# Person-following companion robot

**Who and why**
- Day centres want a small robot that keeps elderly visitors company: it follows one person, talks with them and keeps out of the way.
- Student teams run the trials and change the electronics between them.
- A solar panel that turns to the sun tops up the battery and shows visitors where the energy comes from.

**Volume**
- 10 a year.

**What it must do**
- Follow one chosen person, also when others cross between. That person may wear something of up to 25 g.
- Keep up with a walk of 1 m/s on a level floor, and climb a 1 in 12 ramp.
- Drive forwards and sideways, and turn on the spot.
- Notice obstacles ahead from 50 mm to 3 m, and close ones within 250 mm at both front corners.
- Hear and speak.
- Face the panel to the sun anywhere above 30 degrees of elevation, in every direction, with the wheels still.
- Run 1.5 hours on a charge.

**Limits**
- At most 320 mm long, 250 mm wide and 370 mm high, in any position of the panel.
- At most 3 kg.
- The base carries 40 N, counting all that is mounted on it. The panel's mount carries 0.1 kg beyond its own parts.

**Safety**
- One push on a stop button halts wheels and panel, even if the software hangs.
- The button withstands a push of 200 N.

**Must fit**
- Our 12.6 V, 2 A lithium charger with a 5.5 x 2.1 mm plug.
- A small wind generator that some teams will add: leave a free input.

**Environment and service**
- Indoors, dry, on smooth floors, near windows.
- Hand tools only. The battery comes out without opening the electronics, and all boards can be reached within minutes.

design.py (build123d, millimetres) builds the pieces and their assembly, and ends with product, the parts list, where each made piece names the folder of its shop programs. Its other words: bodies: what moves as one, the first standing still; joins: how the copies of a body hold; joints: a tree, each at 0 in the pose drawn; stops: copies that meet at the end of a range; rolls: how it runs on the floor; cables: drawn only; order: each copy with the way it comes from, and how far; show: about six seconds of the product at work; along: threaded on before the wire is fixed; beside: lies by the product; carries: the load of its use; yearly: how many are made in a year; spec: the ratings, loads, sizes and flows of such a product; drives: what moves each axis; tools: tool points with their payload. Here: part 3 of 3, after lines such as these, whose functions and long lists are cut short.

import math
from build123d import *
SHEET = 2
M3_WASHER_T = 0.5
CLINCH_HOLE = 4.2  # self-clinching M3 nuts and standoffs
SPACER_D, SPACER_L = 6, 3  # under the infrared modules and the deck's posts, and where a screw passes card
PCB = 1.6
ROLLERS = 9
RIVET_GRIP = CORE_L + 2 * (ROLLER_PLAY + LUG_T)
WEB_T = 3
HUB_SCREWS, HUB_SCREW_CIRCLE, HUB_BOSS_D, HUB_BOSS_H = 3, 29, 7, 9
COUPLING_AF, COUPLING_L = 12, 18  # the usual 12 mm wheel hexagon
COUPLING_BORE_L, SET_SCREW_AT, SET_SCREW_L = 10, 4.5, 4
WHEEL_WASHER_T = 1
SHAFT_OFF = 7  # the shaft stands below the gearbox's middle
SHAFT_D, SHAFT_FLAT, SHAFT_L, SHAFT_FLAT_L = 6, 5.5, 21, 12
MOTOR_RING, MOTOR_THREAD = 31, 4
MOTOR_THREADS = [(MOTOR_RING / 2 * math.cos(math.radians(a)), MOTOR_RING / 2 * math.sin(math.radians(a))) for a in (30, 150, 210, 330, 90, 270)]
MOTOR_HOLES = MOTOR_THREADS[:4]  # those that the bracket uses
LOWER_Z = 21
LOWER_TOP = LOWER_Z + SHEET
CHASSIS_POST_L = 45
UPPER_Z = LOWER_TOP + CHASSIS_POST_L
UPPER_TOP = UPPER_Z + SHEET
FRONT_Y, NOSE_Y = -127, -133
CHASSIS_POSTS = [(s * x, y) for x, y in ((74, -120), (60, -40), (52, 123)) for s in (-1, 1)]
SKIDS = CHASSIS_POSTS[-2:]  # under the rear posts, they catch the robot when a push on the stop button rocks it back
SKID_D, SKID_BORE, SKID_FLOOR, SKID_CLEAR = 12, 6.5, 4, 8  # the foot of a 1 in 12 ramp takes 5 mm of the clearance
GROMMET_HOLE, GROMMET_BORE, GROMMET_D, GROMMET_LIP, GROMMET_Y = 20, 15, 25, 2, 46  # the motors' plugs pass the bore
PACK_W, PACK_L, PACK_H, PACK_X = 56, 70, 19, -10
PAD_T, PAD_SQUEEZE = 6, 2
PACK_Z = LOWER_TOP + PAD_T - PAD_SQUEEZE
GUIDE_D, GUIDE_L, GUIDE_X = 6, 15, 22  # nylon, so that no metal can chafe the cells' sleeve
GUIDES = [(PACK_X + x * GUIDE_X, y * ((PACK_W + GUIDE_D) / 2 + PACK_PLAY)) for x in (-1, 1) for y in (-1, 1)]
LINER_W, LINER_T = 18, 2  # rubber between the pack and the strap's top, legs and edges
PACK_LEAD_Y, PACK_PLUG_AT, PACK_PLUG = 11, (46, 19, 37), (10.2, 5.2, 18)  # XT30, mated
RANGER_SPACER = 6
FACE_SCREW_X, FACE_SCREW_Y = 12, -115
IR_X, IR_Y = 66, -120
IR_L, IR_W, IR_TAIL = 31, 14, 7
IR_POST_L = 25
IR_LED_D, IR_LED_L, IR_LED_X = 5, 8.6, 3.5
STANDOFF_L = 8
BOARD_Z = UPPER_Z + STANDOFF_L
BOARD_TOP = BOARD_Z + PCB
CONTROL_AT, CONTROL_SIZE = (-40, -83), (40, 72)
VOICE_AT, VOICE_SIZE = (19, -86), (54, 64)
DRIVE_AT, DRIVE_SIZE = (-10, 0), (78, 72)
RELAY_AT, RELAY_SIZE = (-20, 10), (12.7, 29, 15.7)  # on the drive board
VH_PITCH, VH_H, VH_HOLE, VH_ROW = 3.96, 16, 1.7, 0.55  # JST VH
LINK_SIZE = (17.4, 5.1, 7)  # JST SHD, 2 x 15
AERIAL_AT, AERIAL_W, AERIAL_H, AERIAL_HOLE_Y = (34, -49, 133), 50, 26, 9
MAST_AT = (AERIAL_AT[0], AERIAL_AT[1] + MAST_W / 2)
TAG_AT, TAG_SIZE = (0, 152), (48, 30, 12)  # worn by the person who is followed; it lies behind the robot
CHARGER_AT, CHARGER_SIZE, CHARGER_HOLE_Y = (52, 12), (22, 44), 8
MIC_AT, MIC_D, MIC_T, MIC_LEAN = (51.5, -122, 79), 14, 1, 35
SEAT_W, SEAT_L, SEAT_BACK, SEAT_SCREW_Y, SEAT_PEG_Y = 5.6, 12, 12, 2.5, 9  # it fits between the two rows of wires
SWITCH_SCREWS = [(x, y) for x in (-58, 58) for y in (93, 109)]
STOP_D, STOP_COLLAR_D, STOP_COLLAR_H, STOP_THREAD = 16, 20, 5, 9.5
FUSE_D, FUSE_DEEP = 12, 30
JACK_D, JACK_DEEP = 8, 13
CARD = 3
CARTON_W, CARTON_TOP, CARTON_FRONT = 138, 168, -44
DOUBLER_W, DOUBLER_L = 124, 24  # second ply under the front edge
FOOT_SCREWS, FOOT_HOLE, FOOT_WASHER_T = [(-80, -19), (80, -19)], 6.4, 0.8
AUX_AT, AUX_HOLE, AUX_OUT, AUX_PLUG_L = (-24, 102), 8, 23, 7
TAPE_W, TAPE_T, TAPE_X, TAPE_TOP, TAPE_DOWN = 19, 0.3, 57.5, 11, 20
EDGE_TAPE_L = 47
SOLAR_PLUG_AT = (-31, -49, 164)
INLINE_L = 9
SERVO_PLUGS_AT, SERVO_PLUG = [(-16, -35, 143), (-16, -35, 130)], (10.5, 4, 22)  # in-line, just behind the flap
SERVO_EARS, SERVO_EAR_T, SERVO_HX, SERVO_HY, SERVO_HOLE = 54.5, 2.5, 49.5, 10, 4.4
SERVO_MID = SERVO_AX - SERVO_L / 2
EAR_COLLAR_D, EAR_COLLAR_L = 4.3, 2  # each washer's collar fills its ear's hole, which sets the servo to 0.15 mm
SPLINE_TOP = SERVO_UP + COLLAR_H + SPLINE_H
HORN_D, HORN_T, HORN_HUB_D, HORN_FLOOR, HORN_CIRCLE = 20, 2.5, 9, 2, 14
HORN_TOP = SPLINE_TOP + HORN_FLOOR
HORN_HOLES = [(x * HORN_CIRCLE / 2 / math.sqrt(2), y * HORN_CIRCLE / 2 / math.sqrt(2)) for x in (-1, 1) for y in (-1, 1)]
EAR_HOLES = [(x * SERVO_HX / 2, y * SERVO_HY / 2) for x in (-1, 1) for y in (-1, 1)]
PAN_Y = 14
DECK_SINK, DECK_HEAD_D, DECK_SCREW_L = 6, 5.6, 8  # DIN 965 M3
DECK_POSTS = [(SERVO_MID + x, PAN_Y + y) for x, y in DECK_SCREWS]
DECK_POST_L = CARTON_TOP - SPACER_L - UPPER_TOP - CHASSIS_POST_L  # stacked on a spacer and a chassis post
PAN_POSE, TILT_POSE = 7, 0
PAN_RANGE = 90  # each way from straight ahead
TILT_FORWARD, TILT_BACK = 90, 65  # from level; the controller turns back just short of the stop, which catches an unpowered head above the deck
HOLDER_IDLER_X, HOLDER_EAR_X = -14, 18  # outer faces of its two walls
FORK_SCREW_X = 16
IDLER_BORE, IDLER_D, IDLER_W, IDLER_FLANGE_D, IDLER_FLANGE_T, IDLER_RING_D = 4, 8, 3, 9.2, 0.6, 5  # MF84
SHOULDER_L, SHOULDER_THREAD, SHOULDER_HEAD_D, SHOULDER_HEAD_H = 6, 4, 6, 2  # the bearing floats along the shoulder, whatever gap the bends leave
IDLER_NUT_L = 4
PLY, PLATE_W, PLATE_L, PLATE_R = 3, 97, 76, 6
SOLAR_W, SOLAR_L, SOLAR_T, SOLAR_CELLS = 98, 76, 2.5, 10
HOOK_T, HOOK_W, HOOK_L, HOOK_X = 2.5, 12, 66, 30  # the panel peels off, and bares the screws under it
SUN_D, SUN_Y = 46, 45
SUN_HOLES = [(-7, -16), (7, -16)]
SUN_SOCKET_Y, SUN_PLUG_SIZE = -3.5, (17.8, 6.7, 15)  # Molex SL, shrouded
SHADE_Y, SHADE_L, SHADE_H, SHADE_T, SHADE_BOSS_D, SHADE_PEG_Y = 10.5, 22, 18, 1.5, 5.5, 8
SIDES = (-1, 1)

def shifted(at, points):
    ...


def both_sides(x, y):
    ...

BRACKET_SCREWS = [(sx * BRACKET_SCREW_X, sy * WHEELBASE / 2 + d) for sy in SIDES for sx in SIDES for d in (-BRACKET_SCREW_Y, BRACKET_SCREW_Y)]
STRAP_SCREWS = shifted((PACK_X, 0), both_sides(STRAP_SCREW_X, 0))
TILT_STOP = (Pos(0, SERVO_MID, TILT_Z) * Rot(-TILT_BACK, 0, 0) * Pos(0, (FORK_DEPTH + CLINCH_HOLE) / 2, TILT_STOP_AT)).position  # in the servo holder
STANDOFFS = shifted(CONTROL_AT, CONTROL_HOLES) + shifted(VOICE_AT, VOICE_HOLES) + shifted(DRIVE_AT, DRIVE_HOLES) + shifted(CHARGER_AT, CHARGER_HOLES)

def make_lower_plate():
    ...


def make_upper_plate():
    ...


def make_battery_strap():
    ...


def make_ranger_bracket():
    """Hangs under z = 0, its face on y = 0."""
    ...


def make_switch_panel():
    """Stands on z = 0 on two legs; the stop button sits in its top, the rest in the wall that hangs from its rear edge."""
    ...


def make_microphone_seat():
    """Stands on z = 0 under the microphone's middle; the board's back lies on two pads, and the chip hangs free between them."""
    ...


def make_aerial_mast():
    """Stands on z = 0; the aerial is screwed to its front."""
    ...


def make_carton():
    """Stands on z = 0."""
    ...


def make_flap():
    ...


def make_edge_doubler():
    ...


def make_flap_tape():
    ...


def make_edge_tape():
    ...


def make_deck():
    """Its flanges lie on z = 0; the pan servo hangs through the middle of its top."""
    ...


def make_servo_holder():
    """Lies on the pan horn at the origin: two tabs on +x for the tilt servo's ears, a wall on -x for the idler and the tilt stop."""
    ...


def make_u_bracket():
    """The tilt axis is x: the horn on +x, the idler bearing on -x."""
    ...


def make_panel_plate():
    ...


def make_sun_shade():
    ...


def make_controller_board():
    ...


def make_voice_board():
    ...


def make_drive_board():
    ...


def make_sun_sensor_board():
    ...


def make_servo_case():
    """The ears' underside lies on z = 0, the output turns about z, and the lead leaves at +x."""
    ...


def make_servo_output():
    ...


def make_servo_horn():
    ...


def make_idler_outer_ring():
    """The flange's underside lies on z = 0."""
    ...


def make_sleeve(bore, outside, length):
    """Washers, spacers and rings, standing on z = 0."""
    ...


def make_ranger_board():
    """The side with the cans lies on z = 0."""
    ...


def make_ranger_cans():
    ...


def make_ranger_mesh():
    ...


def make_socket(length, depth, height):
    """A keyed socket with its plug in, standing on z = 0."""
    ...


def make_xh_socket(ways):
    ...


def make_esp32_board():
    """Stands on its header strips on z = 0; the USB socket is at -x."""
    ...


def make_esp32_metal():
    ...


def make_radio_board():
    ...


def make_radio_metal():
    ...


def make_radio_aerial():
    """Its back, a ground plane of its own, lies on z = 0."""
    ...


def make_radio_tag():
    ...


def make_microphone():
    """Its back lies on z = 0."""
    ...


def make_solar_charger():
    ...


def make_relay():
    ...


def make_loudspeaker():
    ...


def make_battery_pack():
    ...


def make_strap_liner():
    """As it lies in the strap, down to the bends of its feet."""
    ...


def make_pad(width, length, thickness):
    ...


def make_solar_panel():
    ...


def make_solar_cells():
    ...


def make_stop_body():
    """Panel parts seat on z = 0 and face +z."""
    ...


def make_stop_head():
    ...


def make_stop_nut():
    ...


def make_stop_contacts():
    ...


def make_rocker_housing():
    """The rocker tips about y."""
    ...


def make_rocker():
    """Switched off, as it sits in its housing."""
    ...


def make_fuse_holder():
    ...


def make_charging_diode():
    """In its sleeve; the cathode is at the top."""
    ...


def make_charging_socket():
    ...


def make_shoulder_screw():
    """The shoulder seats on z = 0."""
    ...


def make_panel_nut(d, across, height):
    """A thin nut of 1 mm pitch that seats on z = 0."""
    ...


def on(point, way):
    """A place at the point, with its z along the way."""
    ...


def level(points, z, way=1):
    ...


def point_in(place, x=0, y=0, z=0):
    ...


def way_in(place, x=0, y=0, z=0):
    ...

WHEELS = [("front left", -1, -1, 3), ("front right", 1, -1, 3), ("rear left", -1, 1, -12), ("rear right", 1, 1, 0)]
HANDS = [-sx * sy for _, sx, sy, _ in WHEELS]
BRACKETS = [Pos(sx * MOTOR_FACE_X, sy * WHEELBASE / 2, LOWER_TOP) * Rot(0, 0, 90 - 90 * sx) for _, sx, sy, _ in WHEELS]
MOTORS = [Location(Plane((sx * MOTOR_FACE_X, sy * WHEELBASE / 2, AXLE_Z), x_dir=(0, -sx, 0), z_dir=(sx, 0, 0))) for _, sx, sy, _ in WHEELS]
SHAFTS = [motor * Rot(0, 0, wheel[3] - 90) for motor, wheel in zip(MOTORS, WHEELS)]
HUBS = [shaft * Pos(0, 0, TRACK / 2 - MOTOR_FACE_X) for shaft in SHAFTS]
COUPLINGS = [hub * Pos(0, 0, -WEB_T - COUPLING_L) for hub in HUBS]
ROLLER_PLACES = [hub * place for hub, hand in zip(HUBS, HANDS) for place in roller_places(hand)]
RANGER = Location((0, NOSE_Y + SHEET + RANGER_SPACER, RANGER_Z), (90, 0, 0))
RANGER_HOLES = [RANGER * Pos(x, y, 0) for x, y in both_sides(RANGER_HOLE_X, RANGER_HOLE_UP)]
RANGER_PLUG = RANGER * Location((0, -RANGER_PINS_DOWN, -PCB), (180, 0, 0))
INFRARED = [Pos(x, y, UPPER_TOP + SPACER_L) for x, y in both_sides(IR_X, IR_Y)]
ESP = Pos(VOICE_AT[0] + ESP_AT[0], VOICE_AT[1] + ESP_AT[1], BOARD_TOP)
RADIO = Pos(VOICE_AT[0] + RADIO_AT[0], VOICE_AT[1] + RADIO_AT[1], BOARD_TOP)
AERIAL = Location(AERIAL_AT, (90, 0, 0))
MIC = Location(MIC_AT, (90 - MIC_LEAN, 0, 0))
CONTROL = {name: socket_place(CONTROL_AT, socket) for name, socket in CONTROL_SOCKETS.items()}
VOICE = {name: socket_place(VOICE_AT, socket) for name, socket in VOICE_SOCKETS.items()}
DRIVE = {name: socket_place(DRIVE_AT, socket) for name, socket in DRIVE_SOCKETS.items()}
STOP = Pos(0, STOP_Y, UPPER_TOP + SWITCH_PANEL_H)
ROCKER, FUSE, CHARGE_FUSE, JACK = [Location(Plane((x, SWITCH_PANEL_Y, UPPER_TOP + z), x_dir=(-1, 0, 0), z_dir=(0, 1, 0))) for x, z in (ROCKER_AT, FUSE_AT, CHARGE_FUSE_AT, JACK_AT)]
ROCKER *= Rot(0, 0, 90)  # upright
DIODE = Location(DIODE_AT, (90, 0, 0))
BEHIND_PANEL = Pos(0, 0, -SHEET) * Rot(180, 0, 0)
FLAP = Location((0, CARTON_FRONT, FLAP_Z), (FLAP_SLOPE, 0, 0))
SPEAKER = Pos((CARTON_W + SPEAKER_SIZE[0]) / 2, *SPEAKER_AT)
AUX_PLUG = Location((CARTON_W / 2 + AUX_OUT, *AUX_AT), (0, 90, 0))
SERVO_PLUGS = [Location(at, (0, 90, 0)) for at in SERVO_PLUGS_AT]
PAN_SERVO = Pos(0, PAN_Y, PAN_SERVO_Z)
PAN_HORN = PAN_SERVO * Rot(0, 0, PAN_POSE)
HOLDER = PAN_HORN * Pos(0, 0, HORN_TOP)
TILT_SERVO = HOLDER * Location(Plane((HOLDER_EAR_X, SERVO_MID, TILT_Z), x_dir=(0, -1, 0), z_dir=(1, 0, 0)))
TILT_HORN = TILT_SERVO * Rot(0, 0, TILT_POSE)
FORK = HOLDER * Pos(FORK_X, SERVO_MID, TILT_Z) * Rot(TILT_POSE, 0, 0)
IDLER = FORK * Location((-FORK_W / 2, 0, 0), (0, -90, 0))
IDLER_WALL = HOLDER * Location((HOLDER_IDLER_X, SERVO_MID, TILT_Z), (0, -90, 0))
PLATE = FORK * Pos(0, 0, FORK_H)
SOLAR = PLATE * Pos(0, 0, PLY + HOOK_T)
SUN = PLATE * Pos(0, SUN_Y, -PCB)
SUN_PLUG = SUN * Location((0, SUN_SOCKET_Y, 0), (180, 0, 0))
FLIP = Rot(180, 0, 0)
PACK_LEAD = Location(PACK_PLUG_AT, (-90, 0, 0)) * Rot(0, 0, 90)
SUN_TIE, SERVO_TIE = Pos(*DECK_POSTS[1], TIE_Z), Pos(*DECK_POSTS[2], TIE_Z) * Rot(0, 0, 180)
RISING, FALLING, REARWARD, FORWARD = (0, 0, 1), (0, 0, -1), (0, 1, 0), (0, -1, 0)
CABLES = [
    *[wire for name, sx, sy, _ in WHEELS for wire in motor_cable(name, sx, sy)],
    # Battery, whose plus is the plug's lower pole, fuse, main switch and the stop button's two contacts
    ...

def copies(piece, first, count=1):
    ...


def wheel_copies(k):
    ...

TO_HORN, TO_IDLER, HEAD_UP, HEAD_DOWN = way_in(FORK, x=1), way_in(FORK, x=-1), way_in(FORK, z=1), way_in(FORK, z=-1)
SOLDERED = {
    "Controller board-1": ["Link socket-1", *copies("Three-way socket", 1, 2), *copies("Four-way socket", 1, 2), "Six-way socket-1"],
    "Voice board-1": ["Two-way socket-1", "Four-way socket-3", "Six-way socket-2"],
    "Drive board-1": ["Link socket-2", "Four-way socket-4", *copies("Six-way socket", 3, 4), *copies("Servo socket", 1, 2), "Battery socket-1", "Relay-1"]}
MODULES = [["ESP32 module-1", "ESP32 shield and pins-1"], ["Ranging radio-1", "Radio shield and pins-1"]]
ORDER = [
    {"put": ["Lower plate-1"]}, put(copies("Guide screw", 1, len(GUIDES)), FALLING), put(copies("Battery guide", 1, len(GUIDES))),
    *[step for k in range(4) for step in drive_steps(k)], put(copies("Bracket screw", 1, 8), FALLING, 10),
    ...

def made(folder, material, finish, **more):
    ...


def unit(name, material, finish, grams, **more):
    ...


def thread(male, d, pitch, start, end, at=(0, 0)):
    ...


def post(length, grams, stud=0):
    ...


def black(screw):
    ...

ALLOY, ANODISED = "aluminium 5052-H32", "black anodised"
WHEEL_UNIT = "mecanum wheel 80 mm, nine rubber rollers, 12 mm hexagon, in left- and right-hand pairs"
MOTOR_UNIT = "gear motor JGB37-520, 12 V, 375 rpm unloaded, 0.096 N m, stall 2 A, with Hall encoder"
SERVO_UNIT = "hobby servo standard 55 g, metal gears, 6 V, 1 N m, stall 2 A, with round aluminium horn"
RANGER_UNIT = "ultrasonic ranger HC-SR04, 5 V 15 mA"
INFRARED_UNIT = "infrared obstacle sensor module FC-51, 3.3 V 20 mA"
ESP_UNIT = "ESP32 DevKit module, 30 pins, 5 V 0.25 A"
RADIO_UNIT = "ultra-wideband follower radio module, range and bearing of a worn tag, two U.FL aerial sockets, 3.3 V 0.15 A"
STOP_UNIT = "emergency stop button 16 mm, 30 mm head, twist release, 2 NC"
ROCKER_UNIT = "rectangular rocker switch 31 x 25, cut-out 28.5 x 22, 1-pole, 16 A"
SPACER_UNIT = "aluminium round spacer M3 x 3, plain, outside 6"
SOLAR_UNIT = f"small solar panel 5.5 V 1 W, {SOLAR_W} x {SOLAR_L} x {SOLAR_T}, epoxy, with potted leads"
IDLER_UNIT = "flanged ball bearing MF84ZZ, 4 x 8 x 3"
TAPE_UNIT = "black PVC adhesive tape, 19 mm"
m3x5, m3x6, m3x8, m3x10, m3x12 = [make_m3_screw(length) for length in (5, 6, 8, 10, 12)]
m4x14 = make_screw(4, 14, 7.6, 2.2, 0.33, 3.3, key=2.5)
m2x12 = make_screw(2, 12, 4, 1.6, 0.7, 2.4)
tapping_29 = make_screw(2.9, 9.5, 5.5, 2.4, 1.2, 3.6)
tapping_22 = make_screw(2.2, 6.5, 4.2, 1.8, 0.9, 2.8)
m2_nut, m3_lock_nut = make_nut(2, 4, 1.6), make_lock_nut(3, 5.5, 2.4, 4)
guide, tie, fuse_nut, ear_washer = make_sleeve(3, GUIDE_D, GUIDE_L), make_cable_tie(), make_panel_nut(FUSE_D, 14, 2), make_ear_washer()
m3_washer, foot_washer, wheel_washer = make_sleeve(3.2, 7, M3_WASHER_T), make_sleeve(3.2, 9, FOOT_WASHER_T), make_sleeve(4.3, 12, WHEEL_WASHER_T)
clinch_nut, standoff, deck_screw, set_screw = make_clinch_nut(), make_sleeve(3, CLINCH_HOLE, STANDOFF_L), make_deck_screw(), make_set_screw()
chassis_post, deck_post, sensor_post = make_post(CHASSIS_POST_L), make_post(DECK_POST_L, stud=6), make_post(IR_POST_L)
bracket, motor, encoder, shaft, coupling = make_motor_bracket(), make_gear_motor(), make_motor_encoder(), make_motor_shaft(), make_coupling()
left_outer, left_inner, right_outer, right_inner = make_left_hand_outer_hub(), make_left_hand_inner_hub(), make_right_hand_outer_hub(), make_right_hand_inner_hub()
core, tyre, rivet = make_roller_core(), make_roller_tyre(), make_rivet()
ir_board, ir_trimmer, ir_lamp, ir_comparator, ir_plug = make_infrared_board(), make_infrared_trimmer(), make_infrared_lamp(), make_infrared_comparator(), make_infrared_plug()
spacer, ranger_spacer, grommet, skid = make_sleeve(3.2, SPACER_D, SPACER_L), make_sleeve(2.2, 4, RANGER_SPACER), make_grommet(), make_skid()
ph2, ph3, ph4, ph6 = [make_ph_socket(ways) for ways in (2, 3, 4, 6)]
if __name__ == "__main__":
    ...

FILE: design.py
    link_socket, servo_socket, servo_plug = make_socket(*LINK_SIZE), make_xh_socket(3), make_socket(*SERVO_PLUG)
    servo_case, servo_output, servo_horn = make_servo_case(), make_servo_output(), make_servo_horn()
    flap_tape, edge_tape, panel_tape = make_flap_tape(), make_edge_tape(), make_pad(HOOK_W, HOOK_L, HOOK_T)
    assembly = Compound(children=[
        Pos(0, 0, LOWER_Z) * make_lower_plate(),  # Lower plate-1
        Pos(0, 0, UPPER_Z) * make_upper_plate(),  # Upper plate-1
        *[place * chassis_post for place in level(CHASSIS_POSTS, LOWER_TOP) + level(DECK_POSTS, UPPER_TOP + SPACER_L)],  # Chassis post
        *[place * m3x8 for place in level(CHASSIS_POSTS, UPPER_TOP) + level(CHASSIS_POSTS[:-2], LOWER_Z, -1)],  # Post screw
        *[place * skid for place in level(SKIDS, LOWER_Z, -1)],  # Skid
        *[place * m3x12 for place in level(SKIDS, LOWER_Z - SKID_FLOOR, -1)],  # Skid screw
        *[place * grommet for place in level([(0, -GROMMET_Y), (0, GROMMET_Y)], UPPER_TOP)],  # Grommet

        *[place * bracket for place in BRACKETS],  # Motor bracket
        *[place * clinch_nut for place in level(BRACKET_SCREWS, LOWER_TOP + SHEET)],  # Bracket nut
        *[place * m3x6 for place in level(BRACKET_SCREWS, LOWER_Z, -1)],  # Bracket screw
        *[place * motor for place in MOTORS],  # Gear motor
        *[place * encoder for place in MOTORS],  # Motor encoder
        *[place * shaft for place in SHAFTS],  # Motor shaft
        *[place * Pos(x, y - SHAFT_OFF, SHEET) * m3x5 for place in MOTORS for x, y in MOTOR_HOLES],  # Motor screw
        *[place * coupling for place in COUPLINGS],  # Coupling
        *[place * Location((SHAFT_FLAT - SHAFT_D / 2 + SET_SCREW_L, 0, SET_SCREW_AT), (0, 90, 0)) * set_screw for place in COUPLINGS],  # Set screw
        *[place * left_outer for place, hand in zip(HUBS, HANDS) if hand < 0],  # Left-hand outer hub
        *[place * left_inner for place, hand in zip(HUBS, HANDS) if hand < 0],  # Left-hand inner hub
        *[place * right_outer for place, hand in zip(HUBS, HANDS) if hand > 0],  # Right-hand outer hub
        *[place * right_inner for place, hand in zip(HUBS, HANDS) if hand > 0],  # Right-hand inner hub
        *[place * spot * Pos(0, 0, WEB_T) * tapping_29 for place in HUBS for spot in PolarLocations(HUB_SCREW_CIRCLE / 2, HUB_SCREWS).locations],  # Hub screw
        *[place * core for place in ROLLER_PLACES],  # Roller core
        *[place * tyre for place in ROLLER_PLACES],  # Roller tyre
        *[place * Pos(0, 0, RIVET_GRIP / 2) * rivet for place in ROLLER_PLACES],  # Roller rivet
        *[place * Pos(0, 0, WEB_T) * wheel_washer for place in HUBS],  # Wheel washer
        *[place * Pos(0, 0, WEB_T + WHEEL_WASHER_T) * m4x14 for place in HUBS],  # Wheel screw

        *[place * guide for place in level(GUIDES, LOWER_TOP)],  # Battery guide
        *[place * m3x10 for place in level(GUIDES, LOWER_Z, -1)],  # Guide screw
        Pos(PACK_X, 0, LOWER_TOP) * make_pad(PACK_L - 10, PACK_W - PACK_H, PAD_T),  # Battery pad-1
        Pos(PACK_X, 0, PACK_Z) * make_battery_pack(),  # Battery pack-1
        Pos(PACK_X, 0, LOWER_TOP) * make_battery_strap(),  # Battery strap-1
        Pos(PACK_X, 0, LOWER_TOP) * make_strap_liner(),  # Strap liner-1
        *[place * clinch_nut for place in level(STRAP_SCREWS, LOWER_TOP + SHEET)],  # Strap nut
        *[place * m3x6 for place in level(STRAP_SCREWS, LOWER_Z, -1)],  # Strap screw
        PACK_LEAD * make_socket(*PACK_PLUG),  # Battery plug-1

        Pos(0, NOSE_Y, UPPER_Z) * make_ranger_bracket(),  # Ranger bracket-1
        *[place * clinch_nut for place in level(both_sides(FACE_SCREW_X, FACE_SCREW_Y), UPPER_Z - SHEET, -1)],  # Flange nut
        *[place * m3x6 for place in level(both_sides(FACE_SCREW_X, FACE_SCREW_Y), UPPER_TOP)],  # Flange screw
        RANGER * make_ranger_board(),  # Ranger board-1
        RANGER * make_ranger_cans(),  # Ranger cans-1
        RANGER * make_ranger_mesh(),  # Ranger mesh-1
        RANGER_PLUG * make_xh_socket(4),  # Ranger plug-1
        *[place * ranger_spacer for place in RANGER_HOLES],  # Ranger spacer
        *[place * Pos(0, 0, RANGER_SPACER + SHEET) * m2x12 for place in RANGER_HOLES],  # Ranger screw
        *[place * Pos(0, 0, -PCB) * FLIP * m2_nut for place in RANGER_HOLES],  # Ranger nut

        *[place * Pos(0, 0, -SPACER_L) * spacer for place in INFRARED],  # Infrared spacer
        *[place * ir_board for place in INFRARED],  # Infrared board
        *[place * ir_trimmer for place in INFRARED],  # Infrared trimmer
        *[place * ir_comparator for place in INFRARED],  # Infrared comparator
        *[place * Pos(IR_LED_X, IR_TAIL - IR_L - 0.5, PCB) * ir_lamp for place in INFRARED],  # Infrared emitter
        *[place * Pos(-IR_LED_X, IR_TAIL - IR_L - 0.5, PCB) * ir_lamp for place in INFRARED],  # Infrared receiver
        *[place * ir_plug for place in INFRARED],  # Infrared plug
        *[place * Pos(0, 0, PCB) * sensor_post for place in INFRARED],  # Sensor post
        *[place * m3x12 for place in level(both_sides(IR_X, IR_Y), UPPER_Z, -1)],  # Sensor post screw

        *[place * standoff for place in level(STANDOFFS, UPPER_Z)],  # Board standoff
        *[place * m3x6 for place in level(STANDOFFS, BOARD_TOP)],  # Board screw
        Pos(*CONTROL_AT, BOARD_Z) * make_controller_board(),  # Controller board-1
        Pos(*VOICE_AT, BOARD_Z) * make_voice_board(),  # Voice board-1
        Pos(*DRIVE_AT, BOARD_Z) * make_drive_board(),  # Drive board-1
        Pos(*CHARGER_AT, BOARD_Z) * make_solar_charger(),  # Solar charger-1
        ESP * make_esp32_board(),  # ESP32 module-1
        ESP * make_esp32_metal(),  # ESP32 shield and pins-1
        RADIO * make_radio_board(),  # Ranging radio-1
        RADIO * make_radio_metal(),  # Radio shield and pins-1
        Pos(*MAST_AT, UPPER_TOP) * make_aerial_mast(),  # Aerial mast-1
        on((*MAST_AT, UPPER_Z), FALLING) * tapping_29,  # Mast screw-1
        AERIAL * make_radio_aerial(),  # Radio aerial-1
        *[AERIAL * Pos(0, s * AERIAL_HOLE_Y, PCB) * tapping_22 for s in SIDES],  # Aerial screw
        Pos(*TAG_AT) * make_radio_tag(),  # Radio tag-1
        VOICE["speaker"] * ph2,  # Two-way socket-1
        *[place * ph3 for place in (CONTROL["left infrared"], CONTROL["right infrared"])],  # Three-way socket
        *[place * ph4 for place in (CONTROL["ranger"], CONTROL["voice"], VOICE["control"], DRIVE["stop"])],  # Four-way socket
        *[place * ph6 for place in (CONTROL["sun"], VOICE["microphone"], *[DRIVE[wheel[0]] for wheel in WHEELS])],  # Six-way socket
        *[place * link_socket for place in (CONTROL["link"], DRIVE["link"])],  # Link socket
        *[place * servo_socket for place in (DRIVE["pan"], DRIVE["tilt"])],  # Servo socket
        DRIVE["battery"] * make_socket(VH_PITCH + 3.9, 8.5, VH_H),  # Battery socket-1
        Pos(*DRIVE_AT, BOARD_TOP) * Pos(*RELAY_AT) * make_relay(),  # Relay-1
        Pos(MIC_AT[0], MIC_AT[1], UPPER_TOP) * make_microphone_seat(),  # Microphone seat-1
        on((MIC_AT[0], MIC_AT[1] + SEAT_SCREW_Y, UPPER_Z), (0, 0, -1)) * tapping_22,  # Seat screw-1
        MIC * make_microphone(),  # Microphone-1

        Pos(0, 0, UPPER_TOP) * make_switch_panel(),  # Switch panel-1
        *[place * clinch_nut for place in level(SWITCH_SCREWS, UPPER_Z, -1)],  # Panel nut
        *[place * m3x6 for place in level(SWITCH_SCREWS, UPPER_TOP + SHEET)],  # Panel screw
        STOP * make_stop_body(),  # Stop button body-1
        STOP * make_stop_head(),  # Stop button head-1
        STOP * make_stop_nut(),  # Stop button nut-1
        STOP * make_stop_contacts(),  # Stop button contacts-1
        ROCKER * make_rocker_housing(),  # Main switch-1
        ROCKER * make_rocker(),  # Main switch rocker-1
        FUSE * make_fuse_holder(),  # Fuse holder-1
        CHARGE_FUSE * make_fuse_holder(),  # Charging fuse holder-1
        *[place * BEHIND_PANEL * fuse_nut for place in (FUSE, CHARGE_FUSE)],  # Fuse holder nut
        DIODE * make_charging_diode(),  # Charging diode-1
        JACK * make_charging_socket(),  # Charging socket-1
        JACK * BEHIND_PANEL * make_panel_nut(JACK_D, 13, 4),  # Charging socket nut-1

        Pos(0, 0, UPPER_TOP) * make_carton(),  # Carton-1
        *[place * clinch_nut for place in level(FOOT_SCREWS, UPPER_Z, -1)],  # Foot nut
        *[place * spacer for place in level(FOOT_SCREWS, UPPER_TOP)],  # Foot spacer
        *[place * foot_washer for place in level(FOOT_SCREWS, UPPER_TOP + SPACER_L)],  # Foot washer
        *[place * m3x8 for place in level(FOOT_SCREWS, UPPER_TOP + SPACER_L + FOOT_WASHER_T)],  # Foot screw
        Pos(0, CARTON_FRONT + DOUBLER_L / 2, CARTON_TOP - 2 * CARD) * make_edge_doubler(),  # Edge doubler-1
        FLAP * make_flap(),  # Flap-1
        *[Pos(s * TAPE_X, 0, 0) * flap_tape for s in SIDES],  # Flap tape
        *[Pos(s * (TAPE_X - (TAPE_W + EDGE_TAPE_L) / 2 - 0.2), 0, 0) * edge_tape for s in SIDES],  # Edge tape
        SPEAKER * make_loudspeaker(),  # Loudspeaker-1
        Pos(*SOLAR_PLUG_AT) * make_socket(6, 4.5, INLINE_L),  # Solar plug-1
        AUX_PLUG * make_socket(5.8, 4.5, AUX_PLUG_L),  # Generator plug-1
        *[place * servo_plug for place in SERVO_PLUGS],  # Servo plug

        *[place * deck_post for place in level(DECK_POSTS, CARTON_TOP - DECK_POST_L)],  # Deck post
        *[place * m3x12 for place in level(DECK_POSTS, UPPER_Z, -1)],  # Deck post screw
        *[place * spacer for place in level(DECK_POSTS, UPPER_TOP)],  # Deck spacer
        *[place * tie for place in (SUN_TIE, SERVO_TIE)],  # Cable tie
        Pos(SERVO_MID, PAN_Y, CARTON_TOP) * make_deck(),  # Deck-1
        *[place * deck_screw for place in level(DECK_POSTS, CARTON_TOP + SHEET)],  # Deck screw
        *[place * servo_case for place in (PAN_SERVO, TILT_SERVO)],  # Servo case
        *[place * servo_output for place in (PAN_HORN, TILT_HORN)],  # Servo output
        *[place * servo_horn for place in (PAN_HORN, TILT_HORN)],  # Servo horn
        *[place * Pos(0, 0, HORN_TOP) * m3x6 for place in (PAN_HORN, TILT_HORN)],  # Spline screw
        *[place * Pos(x, y, HORN_TOP + SHEET) * m3x5 for place in (PAN_HORN, TILT_HORN) for x, y in HORN_HOLES],  # Horn screw
        *[place * Pos(SERVO_MID + x, y, SERVO_EAR_T + z) * m3x10 for place, z in ((PAN_SERVO, SHEET), (TILT_SERVO, M3_WASHER_T)) for x, y in EAR_HOLES],  # Ear screw
        *[place * Pos(SERVO_MID + x, y) * seat * ear_washer for place, seat in ((PAN_SERVO, FLIP), (TILT_SERVO, Pos(0, 0, SERVO_EAR_T))) for x, y in EAR_HOLES],  # Ear washer
        *[place * Pos(SERVO_MID + x, y, -z) * FLIP * m3_lock_nut for place, z in ((PAN_SERVO, M3_WASHER_T), (TILT_SERVO, SHEET)) for x, y in EAR_HOLES],  # Ear nut
        HOLDER * make_servo_holder(),  # Servo holder-1
        IDLER_WALL * FLIP * make_sleeve(3, CLINCH_HOLE, IDLER_NUT_L),  # Idler nut-1
        HOLDER * Location((HOLDER_IDLER_X + SHEET, TILT_STOP.Y, TILT_STOP.Z), (0, -90, 0)) * standoff,  # Tilt stop-1
        IDLER * Pos(0, 0, IDLER_FLANGE_T - IDLER_W) * make_sleeve(IDLER_BORE, IDLER_RING_D, IDLER_W),  # Idler inner ring-1
        IDLER * make_idler_outer_ring(),  # Idler outer ring-1
        IDLER_WALL * make_shoulder_screw(),  # Idler screw-1
        FORK * make_u_bracket(),  # U-bracket-1
        *[PLATE * place * clinch_nut for place in level(both_sides(FORK_SCREW_X, 0), -SHEET, -1)],  # U-bracket nut
        PLATE * make_panel_plate(),  # Panel plate-1
        *[PLATE * place * m3_washer for place in level(both_sides(FORK_SCREW_X, 0) + shifted((0, SUN_Y), SUN_HOLES), PLY)],  # Plate washer
        *[PLATE * place * m3x8 for place in level(both_sides(FORK_SCREW_X, 0), PLY + M3_WASHER_T)],  # Plate screw
        *[PLATE * place * m3x10 for place in level(shifted((0, SUN_Y), SUN_HOLES), PLY + M3_WASHER_T)],  # Sun sensor screw
        *[PLATE * Pos(s * HOOK_X, 0, PLY) * panel_tape for s in SIDES],  # Panel tape
        SOLAR * make_solar_panel(),  # Solar panel-1
        SOLAR * make_solar_cells(),  # Solar cells-1
        SUN * make_sun_sensor_board(),  # Sun sensor board-1
        *[SUN * place * m3_lock_nut for place in level(SUN_HOLES, 0, -1)],  # Sun sensor nut

        SUN_PLUG * make_socket(*SUN_PLUG_SIZE),  # Sun sensor socket-1
        SUN * Pos(0, SHADE_Y, PCB) * make_sun_shade(),  # Sun shade-1
        SUN * Pos(0, SHADE_Y, 0) * FLIP * tapping_22,  # Shade screw-1
    ])


product = {
    "name": "Mecanum-wheel person-following robot",
    "yearly": 10,
    "pieces": {
        "Lower plate": made("lower_plate", ALLOY, ANODISED),
        "Upper plate": made("upper_plate", ALLOY, ANODISED),
        "Motor bracket": made("motor_bracket", ALLOY, ANODISED),
        "Battery strap": made("battery_strap", ALLOY, ANODISED),
        "Ranger bracket": made("ranger_bracket", ALLOY, ANODISED),
        "Switch panel": made("switch_panel", ALLOY, ANODISED),
        "Deck": made("deck", ALLOY, ANODISED),
        "Servo holder": made("servo_holder", ALLOY, ANODISED),
        "U-bracket": made("u_bracket", ALLOY, ANODISED),
        "Panel plate": made("panel_plate", "plywood", "maple"),
        "Carton": made("carton", "card, flame-retardant", "#b89870 card"),
        "Edge doubler": made("edge_doubler", "card, flame-retardant", "#b89870 card"),
        "Flap": made("flap", "card, flame-retardant", "#b89870 card"),
        "Aerial mast": made("aerial_mast", "PA12", "black plastic"),
        "Microphone seat": made("microphone_seat", "PA12", "black plastic"),
        "Sun shade": made("sun_shade", "PA12", "black plastic"),
        "Skid": made("skid", "PA12", "black plastic"),
        "Controller board": made("controller_board", "FR4", "#1c2a3c plastic"),
        "Voice board": made("voice_board", "FR4", "black plastic"),
        "Drive board": made("drive_board", "FR4", "green plastic"),
        "Sun sensor board": made("sun_sensor_board", "FR4", "white plastic"),

        **{f"{hand}-hand {half} hub": unit(WHEEL_UNIT, "pa6", "black plastic", grams) for hand in ("Left", "Right") for half, grams in (("outer", 14), ("inner", 15))},
        "Hub screw": unit(WHEEL_UNIT, "steel", "zinc steel", 0.6, threads=[thread(True, 2.9, -1, 0, -9.5)]),
        "Roller core": unit(WHEEL_UNIT, "pom", "white plastic", 2.6),
        "Roller tyre": unit(WHEEL_UNIT, "rubber", "black rubber", 4.6),
        "Roller rivet": unit(WHEEL_UNIT, "steel", "blackened steel", 2.6),
        "Coupling": unit(f"brass hexagon wheel coupling {COUPLING_AF} x {COUPLING_L}, bore {SHAFT_D}, tapped M4", "brass", "brass", 15, threads=[
            thread(False, 4, 0.7, COUPLING_L, COUPLING_BORE_L), {"male": False, "d": 4, "pitch": 0.7, "from": [COUPLING_AF / 2, 0, SET_SCREW_AT], "to": [SHAFT_D / 2, 0, SET_SCREW_AT]}]),
        "Gear motor": unit(MOTOR_UNIT, "steel", "zinc steel", 135, threads=[thread(False, 3, 0.5, 0, -MOTOR_THREAD, at) for at in shifted((0, -SHAFT_OFF), MOTOR_THREADS)]),
        "Motor encoder": unit(MOTOR_UNIT, "FR4", "black plastic", 8),
        "Motor shaft": unit(MOTOR_UNIT, "steel", "steel", 7),
        "Servo case": unit(SERVO_UNIT, "pa6, glass-filled", "black plastic", 53),
        "Servo output": unit(SERVO_UNIT, "brass", "brass", 2, threads=[thread(False, 3, 0.5, SPLINE_TOP, SPLINE_TOP - 5)]),
        "Servo horn": unit(SERVO_UNIT, "aluminium", ANODISED, 2, threads=[thread(False, 3, 0.5, HORN_TOP, HORN_TOP - HORN_T, at) for at in HORN_HOLES]),
        "Idler inner ring": unit(IDLER_UNIT, "steel", "steel", 0.2),
        "Idler outer ring": unit(IDLER_UNIT, "steel", "steel", 0.5),
        "Idler screw": unit(f"low-head shoulder screw {IDLER_BORE} x {SHOULDER_L}, M3 x {SHOULDER_THREAD}", "steel", "blackened steel", 1.2, threads=[thread(True, 3, 0.5, 0, -SHOULDER_THREAD)]),
        "Ranger board": unit(RANGER_UNIT, "FR4", "#1c3a6c plastic", 4),
        "Ranger cans": unit(RANGER_UNIT, "aluminium", "aluminium", 4),
        "Ranger mesh": unit(RANGER_UNIT, "steel", "dark grey paint", 0.2),
        "Ranger plug": unit("JST XH socket and plug, 4-way, 3 A", "pa66", "white plastic", 0.7),
        "Infrared board": unit(INFRARED_UNIT, "FR4", "#5486d0 plastic", 1.5),
        "Infrared trimmer": unit(INFRARED_UNIT, "pa6", "#1464dc plastic", 0.4),
        "Infrared comparator": unit(INFRARED_UNIT, "epoxy", "black plastic", 0.1),
        "Infrared emitter": unit(INFRARED_UNIT, "epoxy", "white plastic", 0.3),
        "Infrared receiver": unit(INFRARED_UNIT, "epoxy", "black plastic", 0.3),
        "Infrared plug": unit(INFRARED_UNIT, "pa6", "white plastic", 0.4),
        "ESP32 module": unit(ESP_UNIT, "FR4", "black plastic", 6.5),
        "ESP32 shield and pins": unit(ESP_UNIT, "nickel silver", "tinned", 3),
        "Ranging radio": unit(RADIO_UNIT, "FR4", "#2c4a9c plastic", 3),
        "Radio shield and pins": unit(RADIO_UNIT, "nickel silver", "tinned", 1),
        "Radio aerial": unit("twin patch aerial for the follower radio, 6.5 GHz, with two matched U.FL leads", "FR4", "black plastic", 5),
        "Radio tag": unit("ultra-wideband follower tag, self-contained and rechargeable, worn on a lanyard", "ABS", "grey plastic", 16),
        "Microphone": unit("microphone module INMP441, bottom port, 3.3 V", "FR4", "#6c6848 plastic", 0.6),
        "Loudspeaker": unit("boxed loudspeaker 8 ohm 2 W, 50 x 22 x 10", "ABS", "grey plastic", 9),
        "Solar charger": unit("solar step-up charger module, 5 V to 12.6 V 0.2 A, with blocking diodes", "FR4", "blue plastic", 8),
        "Solar panel": unit(SOLAR_UNIT, "fibreglass and epoxy", "black plastic", 28),
        "Solar cells": unit(SOLAR_UNIT, "silicon", "dark blue", 4),
        "Battery pack": unit("lithium-ion battery pack 3 x 18650, 11.1 V 3.5 Ah, 10 A, with 15 A protection and balancing board and thermistor", "lithium cells in PVC sleeve", "blue plastic", 160),
        "Battery pad": unit("self-adhesive foam pad, 6 mm", "foam", "black rubber", 1.3),
        "Strap liner": unit(f"self-adhesive rubber strip, {LINER_W} x {LINER_T}", "rubber EPDM", "black rubber", 5),
        "Battery plug": unit("XT30 in-line plug pair, 2-way, 15 A", "pa66", "yellow plastic", 2.5),
        "Battery guide": unit(f"round nylon post M3 x {GUIDE_L}, outside {GUIDE_D}, threaded through", "pa66", "black plastic", 0.4, threads=[thread(False, 3, 0.5, 0, GUIDE_L)]),
        "Main switch": unit(ROCKER_UNIT, "pa66", "black plastic", 9.4),
        "Main switch rocker": unit(ROCKER_UNIT, "pa66", "black plastic", 3.1),
        "Stop button body": unit(STOP_UNIT, "pa6", "black plastic", 5, threads=[thread(True, STOP_D, 1, -STOP_THREAD, -0.5)]),
        "Stop button head": unit(STOP_UNIT, "pa6", "red plastic", 6),
        "Stop button nut": unit(STOP_UNIT, "pa6", "grey plastic", 1.5, threads=[thread(False, STOP_D, 1, -5.9, -SHEET)]),
        "Stop button contacts": unit(STOP_UNIT, "pa6", "grey plastic", 5),
        **{name: unit(f"panel fuse holder 5 x 20 with {amps} A fuse", "pa6", "black plastic", 5, threads=[thread(True, FUSE_D, 1, 0, -10)])
           for name, amps in (("Fuse holder", 10), ("Charging fuse holder", 2.5))},
        "Charging diode": unit("Schottky diode SB540, 40 V 5 A, in-line, in heat-shrink sleeve", "epoxy", "black plastic", 1.3),
        "Fuse holder nut": unit("thin panel nut M12x1, hexagon 14, 2 thick, brass", "brass", "nickel", 1.1, threads=[thread(False, FUSE_D, 1, 0, 2)]),
        "Charging socket": {"bought": "JACK 5.5x2.1"},
        "Charging socket nut": unit("thin panel nut M8x1, hexagon 13, 4 thick, brass", "brass", "nickel", 3.5, threads=[thread(False, JACK_D, 1, 0, 4)]),
        # Each socket is drawn as one piece with its plug in
        **{f"{word}-way socket": unit(f"JST PH socket and plug, {ways}-way, 2 A", "pa66", "white plastic", 0.15 * ways) for word, ways in (("Two", 2), ("Three", 3), ("Four", 4), ("Six", 6))},
        "Battery socket": unit("JST VH socket and plug, 2-way, 10 A", "pa66", "white plastic", 1.6),
        "Relay": unit("board relay G2RL-1-E, coil 12 V 33 mA, changeover contact 16 A at 24 V DC", "pbt", "black plastic", 12),
        "Link socket": unit("JST SHD shrouded, keyed socket and plug, 2 x 15 at 1 mm, 1 A a pin", "pa66", "white plastic", 1),
        "Servo socket": unit("JST XH socket and plug, 3-way, 3 A", "pa66", "white plastic", 0.6),
        "Servo plug": unit("in-line plug pair, shrouded and keyed, 3-way at 2.54 mm, 3 A", "pbt", "black plastic", 1),
        "Sun sensor socket": unit("Molex SL shrouded, keyed socket and plug, 6-way at 2.54 mm", "pbt", "black plastic", 1.6),
        "Solar plug": unit("JST PH in-line plug pair, 2-way", "pa66", "white plastic", 0.4),
        "Generator plug": unit("JST PH in-line plug, 2-way", "pa66", "white plastic", 0.3),
        "Grommet": unit("rubber grommet for a 20 mm hole, 20 x 15, 2 mm panel", "rubber", "black rubber", 2, flexible=True),
        "Cable tie": unit("nylon tie, 2.5 wide, closed and cut off", "pa66", "black plastic", 0.2, flexible=True),
        "Flap tape": unit(TAPE_UNIT, "PVC", "black plastic", 0.3),
        "Edge tape": unit(TAPE_UNIT + ", lengthwise", "PVC", "black plastic", 0.2),
        "Panel tape": unit("self-adhesive hook-and-loop tape, 12 wide", "fabric", "black plastic", 0.6),  # both halves as one piece

        "Chassis post": post(CHASSIS_POST_L, 6.3),
        "Deck post": post(DECK_POST_L, 7.9, stud=6),
        "Sensor post": post(IR_POST_L, 3.1),
        **{f"{name} spacer": unit(SPACER_UNIT, "aluminium", "aluminium", 0.16) for name in ("Infrared", "Deck", "Foot")},
        "Ranger spacer": unit("round spacer M2 x 6, bore 2.2, outside 4, nylon", "pa6", "black plastic", 0.06),
        **{name: {"bought": f"STANDOFF M3x{length}"} for name, length in (("Board standoff", STANDOFF_L), ("Tilt stop", STANDOFF_L), ("Idler nut", IDLER_NUT_L))},
        **{f"{name} nut": {"bought": "CLINCH M3"} for name in ("Bracket", "Strap", "Panel", "Foot")},
        **{f"{name} nut": black("CLINCH M3") for name in ("Flange", "U-bracket")},
        # Machine screws and posts that don't end in nylon are set with medium threadlocker, which is no piece or join here
        **{f"{name} screw": black("ISO7380 M3x5") for name in ("Motor", "Horn")},
        **{f"{name} screw": black("ISO7380 M3x6") for name in ("Bracket", "Strap", "Flange", "Board", "Panel", "Spline")},
        **{f"{name} screw": black("ISO7380 M3x8") for name in ("Post", "Plate", "Foot")},
        **{f"{name} screw": black("ISO7380 M3x10") for name in ("Sun sensor", "Guide")},
        **{f"{name} screw": black("TAPPING 2.2x6.5") for name in ("Seat", "Shade", "Aerial")},
        **{f"{name} screw": black("ISO7380 M3x12") for name in ("Sensor post", "Deck post", "Skid")},
        "Deck screw": unit(f"countersunk screw DIN 965 M3 x {DECK_SCREW_L}, cross recess", "steel", "blackened steel", 0.45, threads=[thread(True, 3, 0.5, -1.5, -DECK_SCREW_L)]),
        "Ear screw": {"bought": "ISO7380 M3x10"},
        "Ear washer": unit(f"shoulder washer M3, collar {EAR_COLLAR_D} x {EAR_COLLAR_L}, flange 7, glass-filled nylon", "pa66, glass-filled", "black plastic", 0.04),
        **{f"{name} nut": black("ISO10511 M3") for name in ("Ear", "Sun sensor")},
        "Ranger screw": black("ISO7045 M2x12"),
        "Ranger nut": {"bought": "ISO4032 M2"},
        "Mast screw": black("TAPPING 2.9x9.5"),
        "Set screw": black(f"ISO4026 M4x{SET_SCREW_L}"),
        "Wheel screw": {"bought": "ISO7380 M4x14"},
        "Wheel washer": unit("large or penny washer ISO7093 M4, 12 x 1, zinc steel", "mild steel", "zinc steel", 0.8),
        "Foot washer": unit("large or penny washer ISO7093 M3, 9 x 0.8, zinc steel", "mild steel", "zinc steel", 0.35),
        "Plate washer": black("ISO7089 M3"),
    },
    "bodies": {
        "chassis": ["Lower plate-1"],
        **{f"{wheel[0]} wheel": wheel_copies(k) for k, wheel in enumerate(WHEELS)},
        **{f"roller {n}": [f"Roller core-{n}", f"Roller tyre-{n}"] for n in range(1, 4 * ROLLERS + 1)},
        "pan": ["Servo output-1", "Servo horn-1", "Spline screw-1", *copies("Horn screw", 1, 4), "Servo holder-1", "Servo case-2", *copies("Ear screw", 5, 4), *copies("Ear nut", 5, 4),
                *copies("Ear washer", 5, 4), "Idler nut-1", "Tilt stop-1", "Idler inner ring-1", "Idler screw-1"],
        "tilt": ["Servo output-2", "Servo horn-2", "Spline screw-2", *copies("Horn screw", 5, 4), "U-bracket-1", "Idler outer ring-1", *copies("U-bracket nut", 1, 2), "Panel plate-1",
                 *copies("Plate washer", 1, 4), *copies("Plate screw", 1, 2), *copies("Panel tape", 1, 2), "Solar panel-1", "Solar cells-1",
                 *copies("Sun sensor screw", 1, 2), "Sun sensor board-1", *copies("Sun sensor nut", 1, 2), "Sun sensor socket-1", "Sun shade-1", "Shade screw-1"],
    },
    "joins": [
        *[[nut, f"Motor bracket-{k + 1}", "press"] for k in range(4) for nut in copies("Bracket nut", 2 * k + 1, 2)],
        *[[part, sheet, "press"] for piece, count, sheet in (("Strap nut", 2, "Battery strap-1"), ("Flange nut", 2, "Ranger bracket-1"), ("Panel nut", 4, "Upper plate-1"), ("Foot nut", 2, "Upper plate-1"),
                                                             ("Board standoff", len(STANDOFFS), "Upper plate-1"),
                                                             ("Tilt stop", 1, "Servo holder-1"), ("Idler nut", 1, "Servo holder-1"), ("U-bracket nut", 2, "U-bracket-1"), ("Idler outer ring", 1, "U-bracket-1")) for part in copies(piece, 1, count)],
        *[[socket, board, "solder"] for board, sockets in SOLDERED.items() for socket in sockets],
        *[[module[0], other, "solder"] for module in MODULES for other in ("Voice board-1", module[1])], ["Sun sensor socket-1", "Sun sensor board-1", "solder"],
        ["Ranger plug-1", "Ranger board-1", "solder"], ["Main switch-1", "Switch panel-1", "snap"], ["Strap liner-1", "Battery strap-1", "glue"],
        ["Battery pad-1", "Lower plate-1", "glue"], ["Microphone-1", "Microphone seat-1", "glue"], ["Loudspeaker-1", "Carton-1", "glue"],
        ["Edge doubler-1", "Carton-1", "glue"], ["Cable tie-1", "Deck post-2", "tie"], ["Cable tie-2", "Deck post-3", "tie"],
        ["Solar cells-1", "Solar panel-1", "glue"],  # cast into the panel's epoxy by its maker
        *[[tape, card, "glue"] for tape in copies("Flap tape", 1, 2) for card in ("Carton-1", "Flap-1")],
        *[[tape, "Carton-1", "glue"] for tape in copies("Edge tape", 1, 2)],
        *[[tape, face, "glue"] for tape in copies("Panel tape", 1, 2) for face in ("Panel plate-1", "Solar panel-1")],
    ],
    "joints": [
        *[{"name": f"{wheel[0]} wheel", "type": "hinge", "on": "chassis", "moves": f"{wheel[0]} wheel", "at": point_in(hub), "axis": [1, 0, 0]} for wheel, hub in zip(WHEELS, HUBS)],
        *[{"name": f"roller {k + 1}", "type": "hinge", "on": f"{WHEELS[k // ROLLERS][0]} wheel", "moves": f"roller {k + 1}", "at": point_in(place), "axis": way_in(place, z=1)} for k, place in enumerate(ROLLER_PLACES)],
        {"name": "pan", "type": "hinge", "on": "chassis", "moves": "pan", "at": point_in(HOLDER), "axis": [0, 0, 1], "range": [-PAN_RANGE - PAN_POSE, PAN_RANGE - PAN_POSE]},
        {"name": "tilt", "type": "hinge", "on": "pan", "moves": "tilt", "at": point_in(FORK), "axis": TO_HORN, "range": [-TILT_BACK - TILT_POSE, TILT_FORWARD - TILT_POSE]},
    ],
    "stops": [{"joint": "tilt", "at": -TILT_BACK - TILT_POSE, "between": ["U-bracket-1", "Tilt stop-1"]}],
    "drives": [
        # The wheels' figures are those on the pack's 11.1 V: 347 rpm unloaded, 1.45 m/s, which the controller limits to 1.1 m/s. The elderly people whom it accompanies walk at 0.7 to 1 m/s.
        *[{"joint": f"{wheel[0]} wheel", "by": [f"Gear motor-{k + 1}", f"Motor shaft-{k + 1}"], "rated": 0.096, "peak": 0.31, "speed": 2080} for k, wheel in enumerate(WHEELS)],
        *[{"joint": joint, "by": [f"Servo case-{n}", f"Servo output-{n}"], "rated": 0.33, "peak": 1, "speed": 350} for n, joint in ((1, "pan"), (2, "tilt"))],
    ],
    "tools": [{"on": "Solar panel-1", "at": point_in(SOLAR, z=SOLAR_T), "payload_kg": 0.1}],
    "rolls": {"along": [0, -1, 0], "wheels": [[f"{wheel[0]} wheel", *copies("Roller tyre", ROLLERS * k + 1, ROLLERS)] for k, wheel in enumerate(WHEELS)]},
    "carries": [{"on": ["Upper plate-1"], "newtons": 40}],
    # Rails
    #   Battery, 11.1 V, 10 A: pack with its protection, XT30 plug, 10 A fuse, 16 A main switch, JST VH on the drive board, where the minus is tied to the chassis.
    #   Charging, 12.6 V, 2.2 A: a 2 A lithium charger at the socket, through a Schottky diode (the pin is dead, and a reversed plug is blocked), and the solar charger with its own diodes;
    #     both pass the 2.5 A charging fuse, and feed in between main fuse and switch.
    #   Servo rail, 6 V, 5 A: TPS54560 on the motor rail.
    #   Logic, 5 V, 2 A: AP63205 on the battery rail, behind a 1.5 A resettable fuse that also guards the relay's coil. 3.3 V, 0.8 A: an AMS1117 each on the controller and voice boards.
    # Stop button, two channels; either stops wheels and servos without the program
    #   Yellow pair: the relay's coil. Dropped, also by the main switch, the relay takes the motor rail off the battery and lays it on 0.5 ohm, into which the motors brake through the bridges' diodes.
    #   White pair: the STOP line. Open, it gates all four bridges into braking and switches the servo rail off, so the relay breaks next to no current.
    #   The controller reads STOP and the motor rail: it waits for a new start after a stop, and refuses one if the rail stayed up (a stuck contact).
    # Loads and inputs
    #   Each wheel motor (2 A at stall): its own DRV8871, limited to 2 A; its encoder (3.3 V) goes to the STM32. One six-core cable each, through a grommet. No holding brakes: the motors brake electrically.
    #   Pan and tilt servo (2 A each at stall): servo rail, pulses from the STM32; orange, red and brown leads through the carton's front hole, and an extension each.
    #   Ranger (5 V, four wires), infrared modules (3.3 V, three cores each), sun sensor (3.3 V, 40 mA in full sun, six wires through the carton's rear hole): STM32.
    #   Microphone (two three-core leads), loudspeaker (MAX98357A) and ranging radio (two coaxial leads to its aerial): ESP32, which reaches the STM32 by the four-wire link.
    #   Controller to drive board: 30 wires, drawn with fewer strands
    "cables": CABLES,
    "order": ORDER,
    "beside": ["Radio tag-1"],
    "show": [
        {"move": {"roll": 250, "pan": 45, "tilt": 25}, "seconds": 2},
        {"move": {"roll": 500, "pan": -60, "tilt": 45}, "seconds": 2},
        {"move": {"roll": 380, "pan": 20, "tilt": -35}, "seconds": 1.5},
        {"move": {"roll": 0, "pan": 0, "tilt": 0}, "seconds": 2},
    ],
    "spec": {"grams": 2280, "volts": 11.1, "watts": 16, "run_hours": 1.5, "loads": [{"on": "Stop button body-1", "newtons": 200, "way": [0, 0, -1]}]},
}
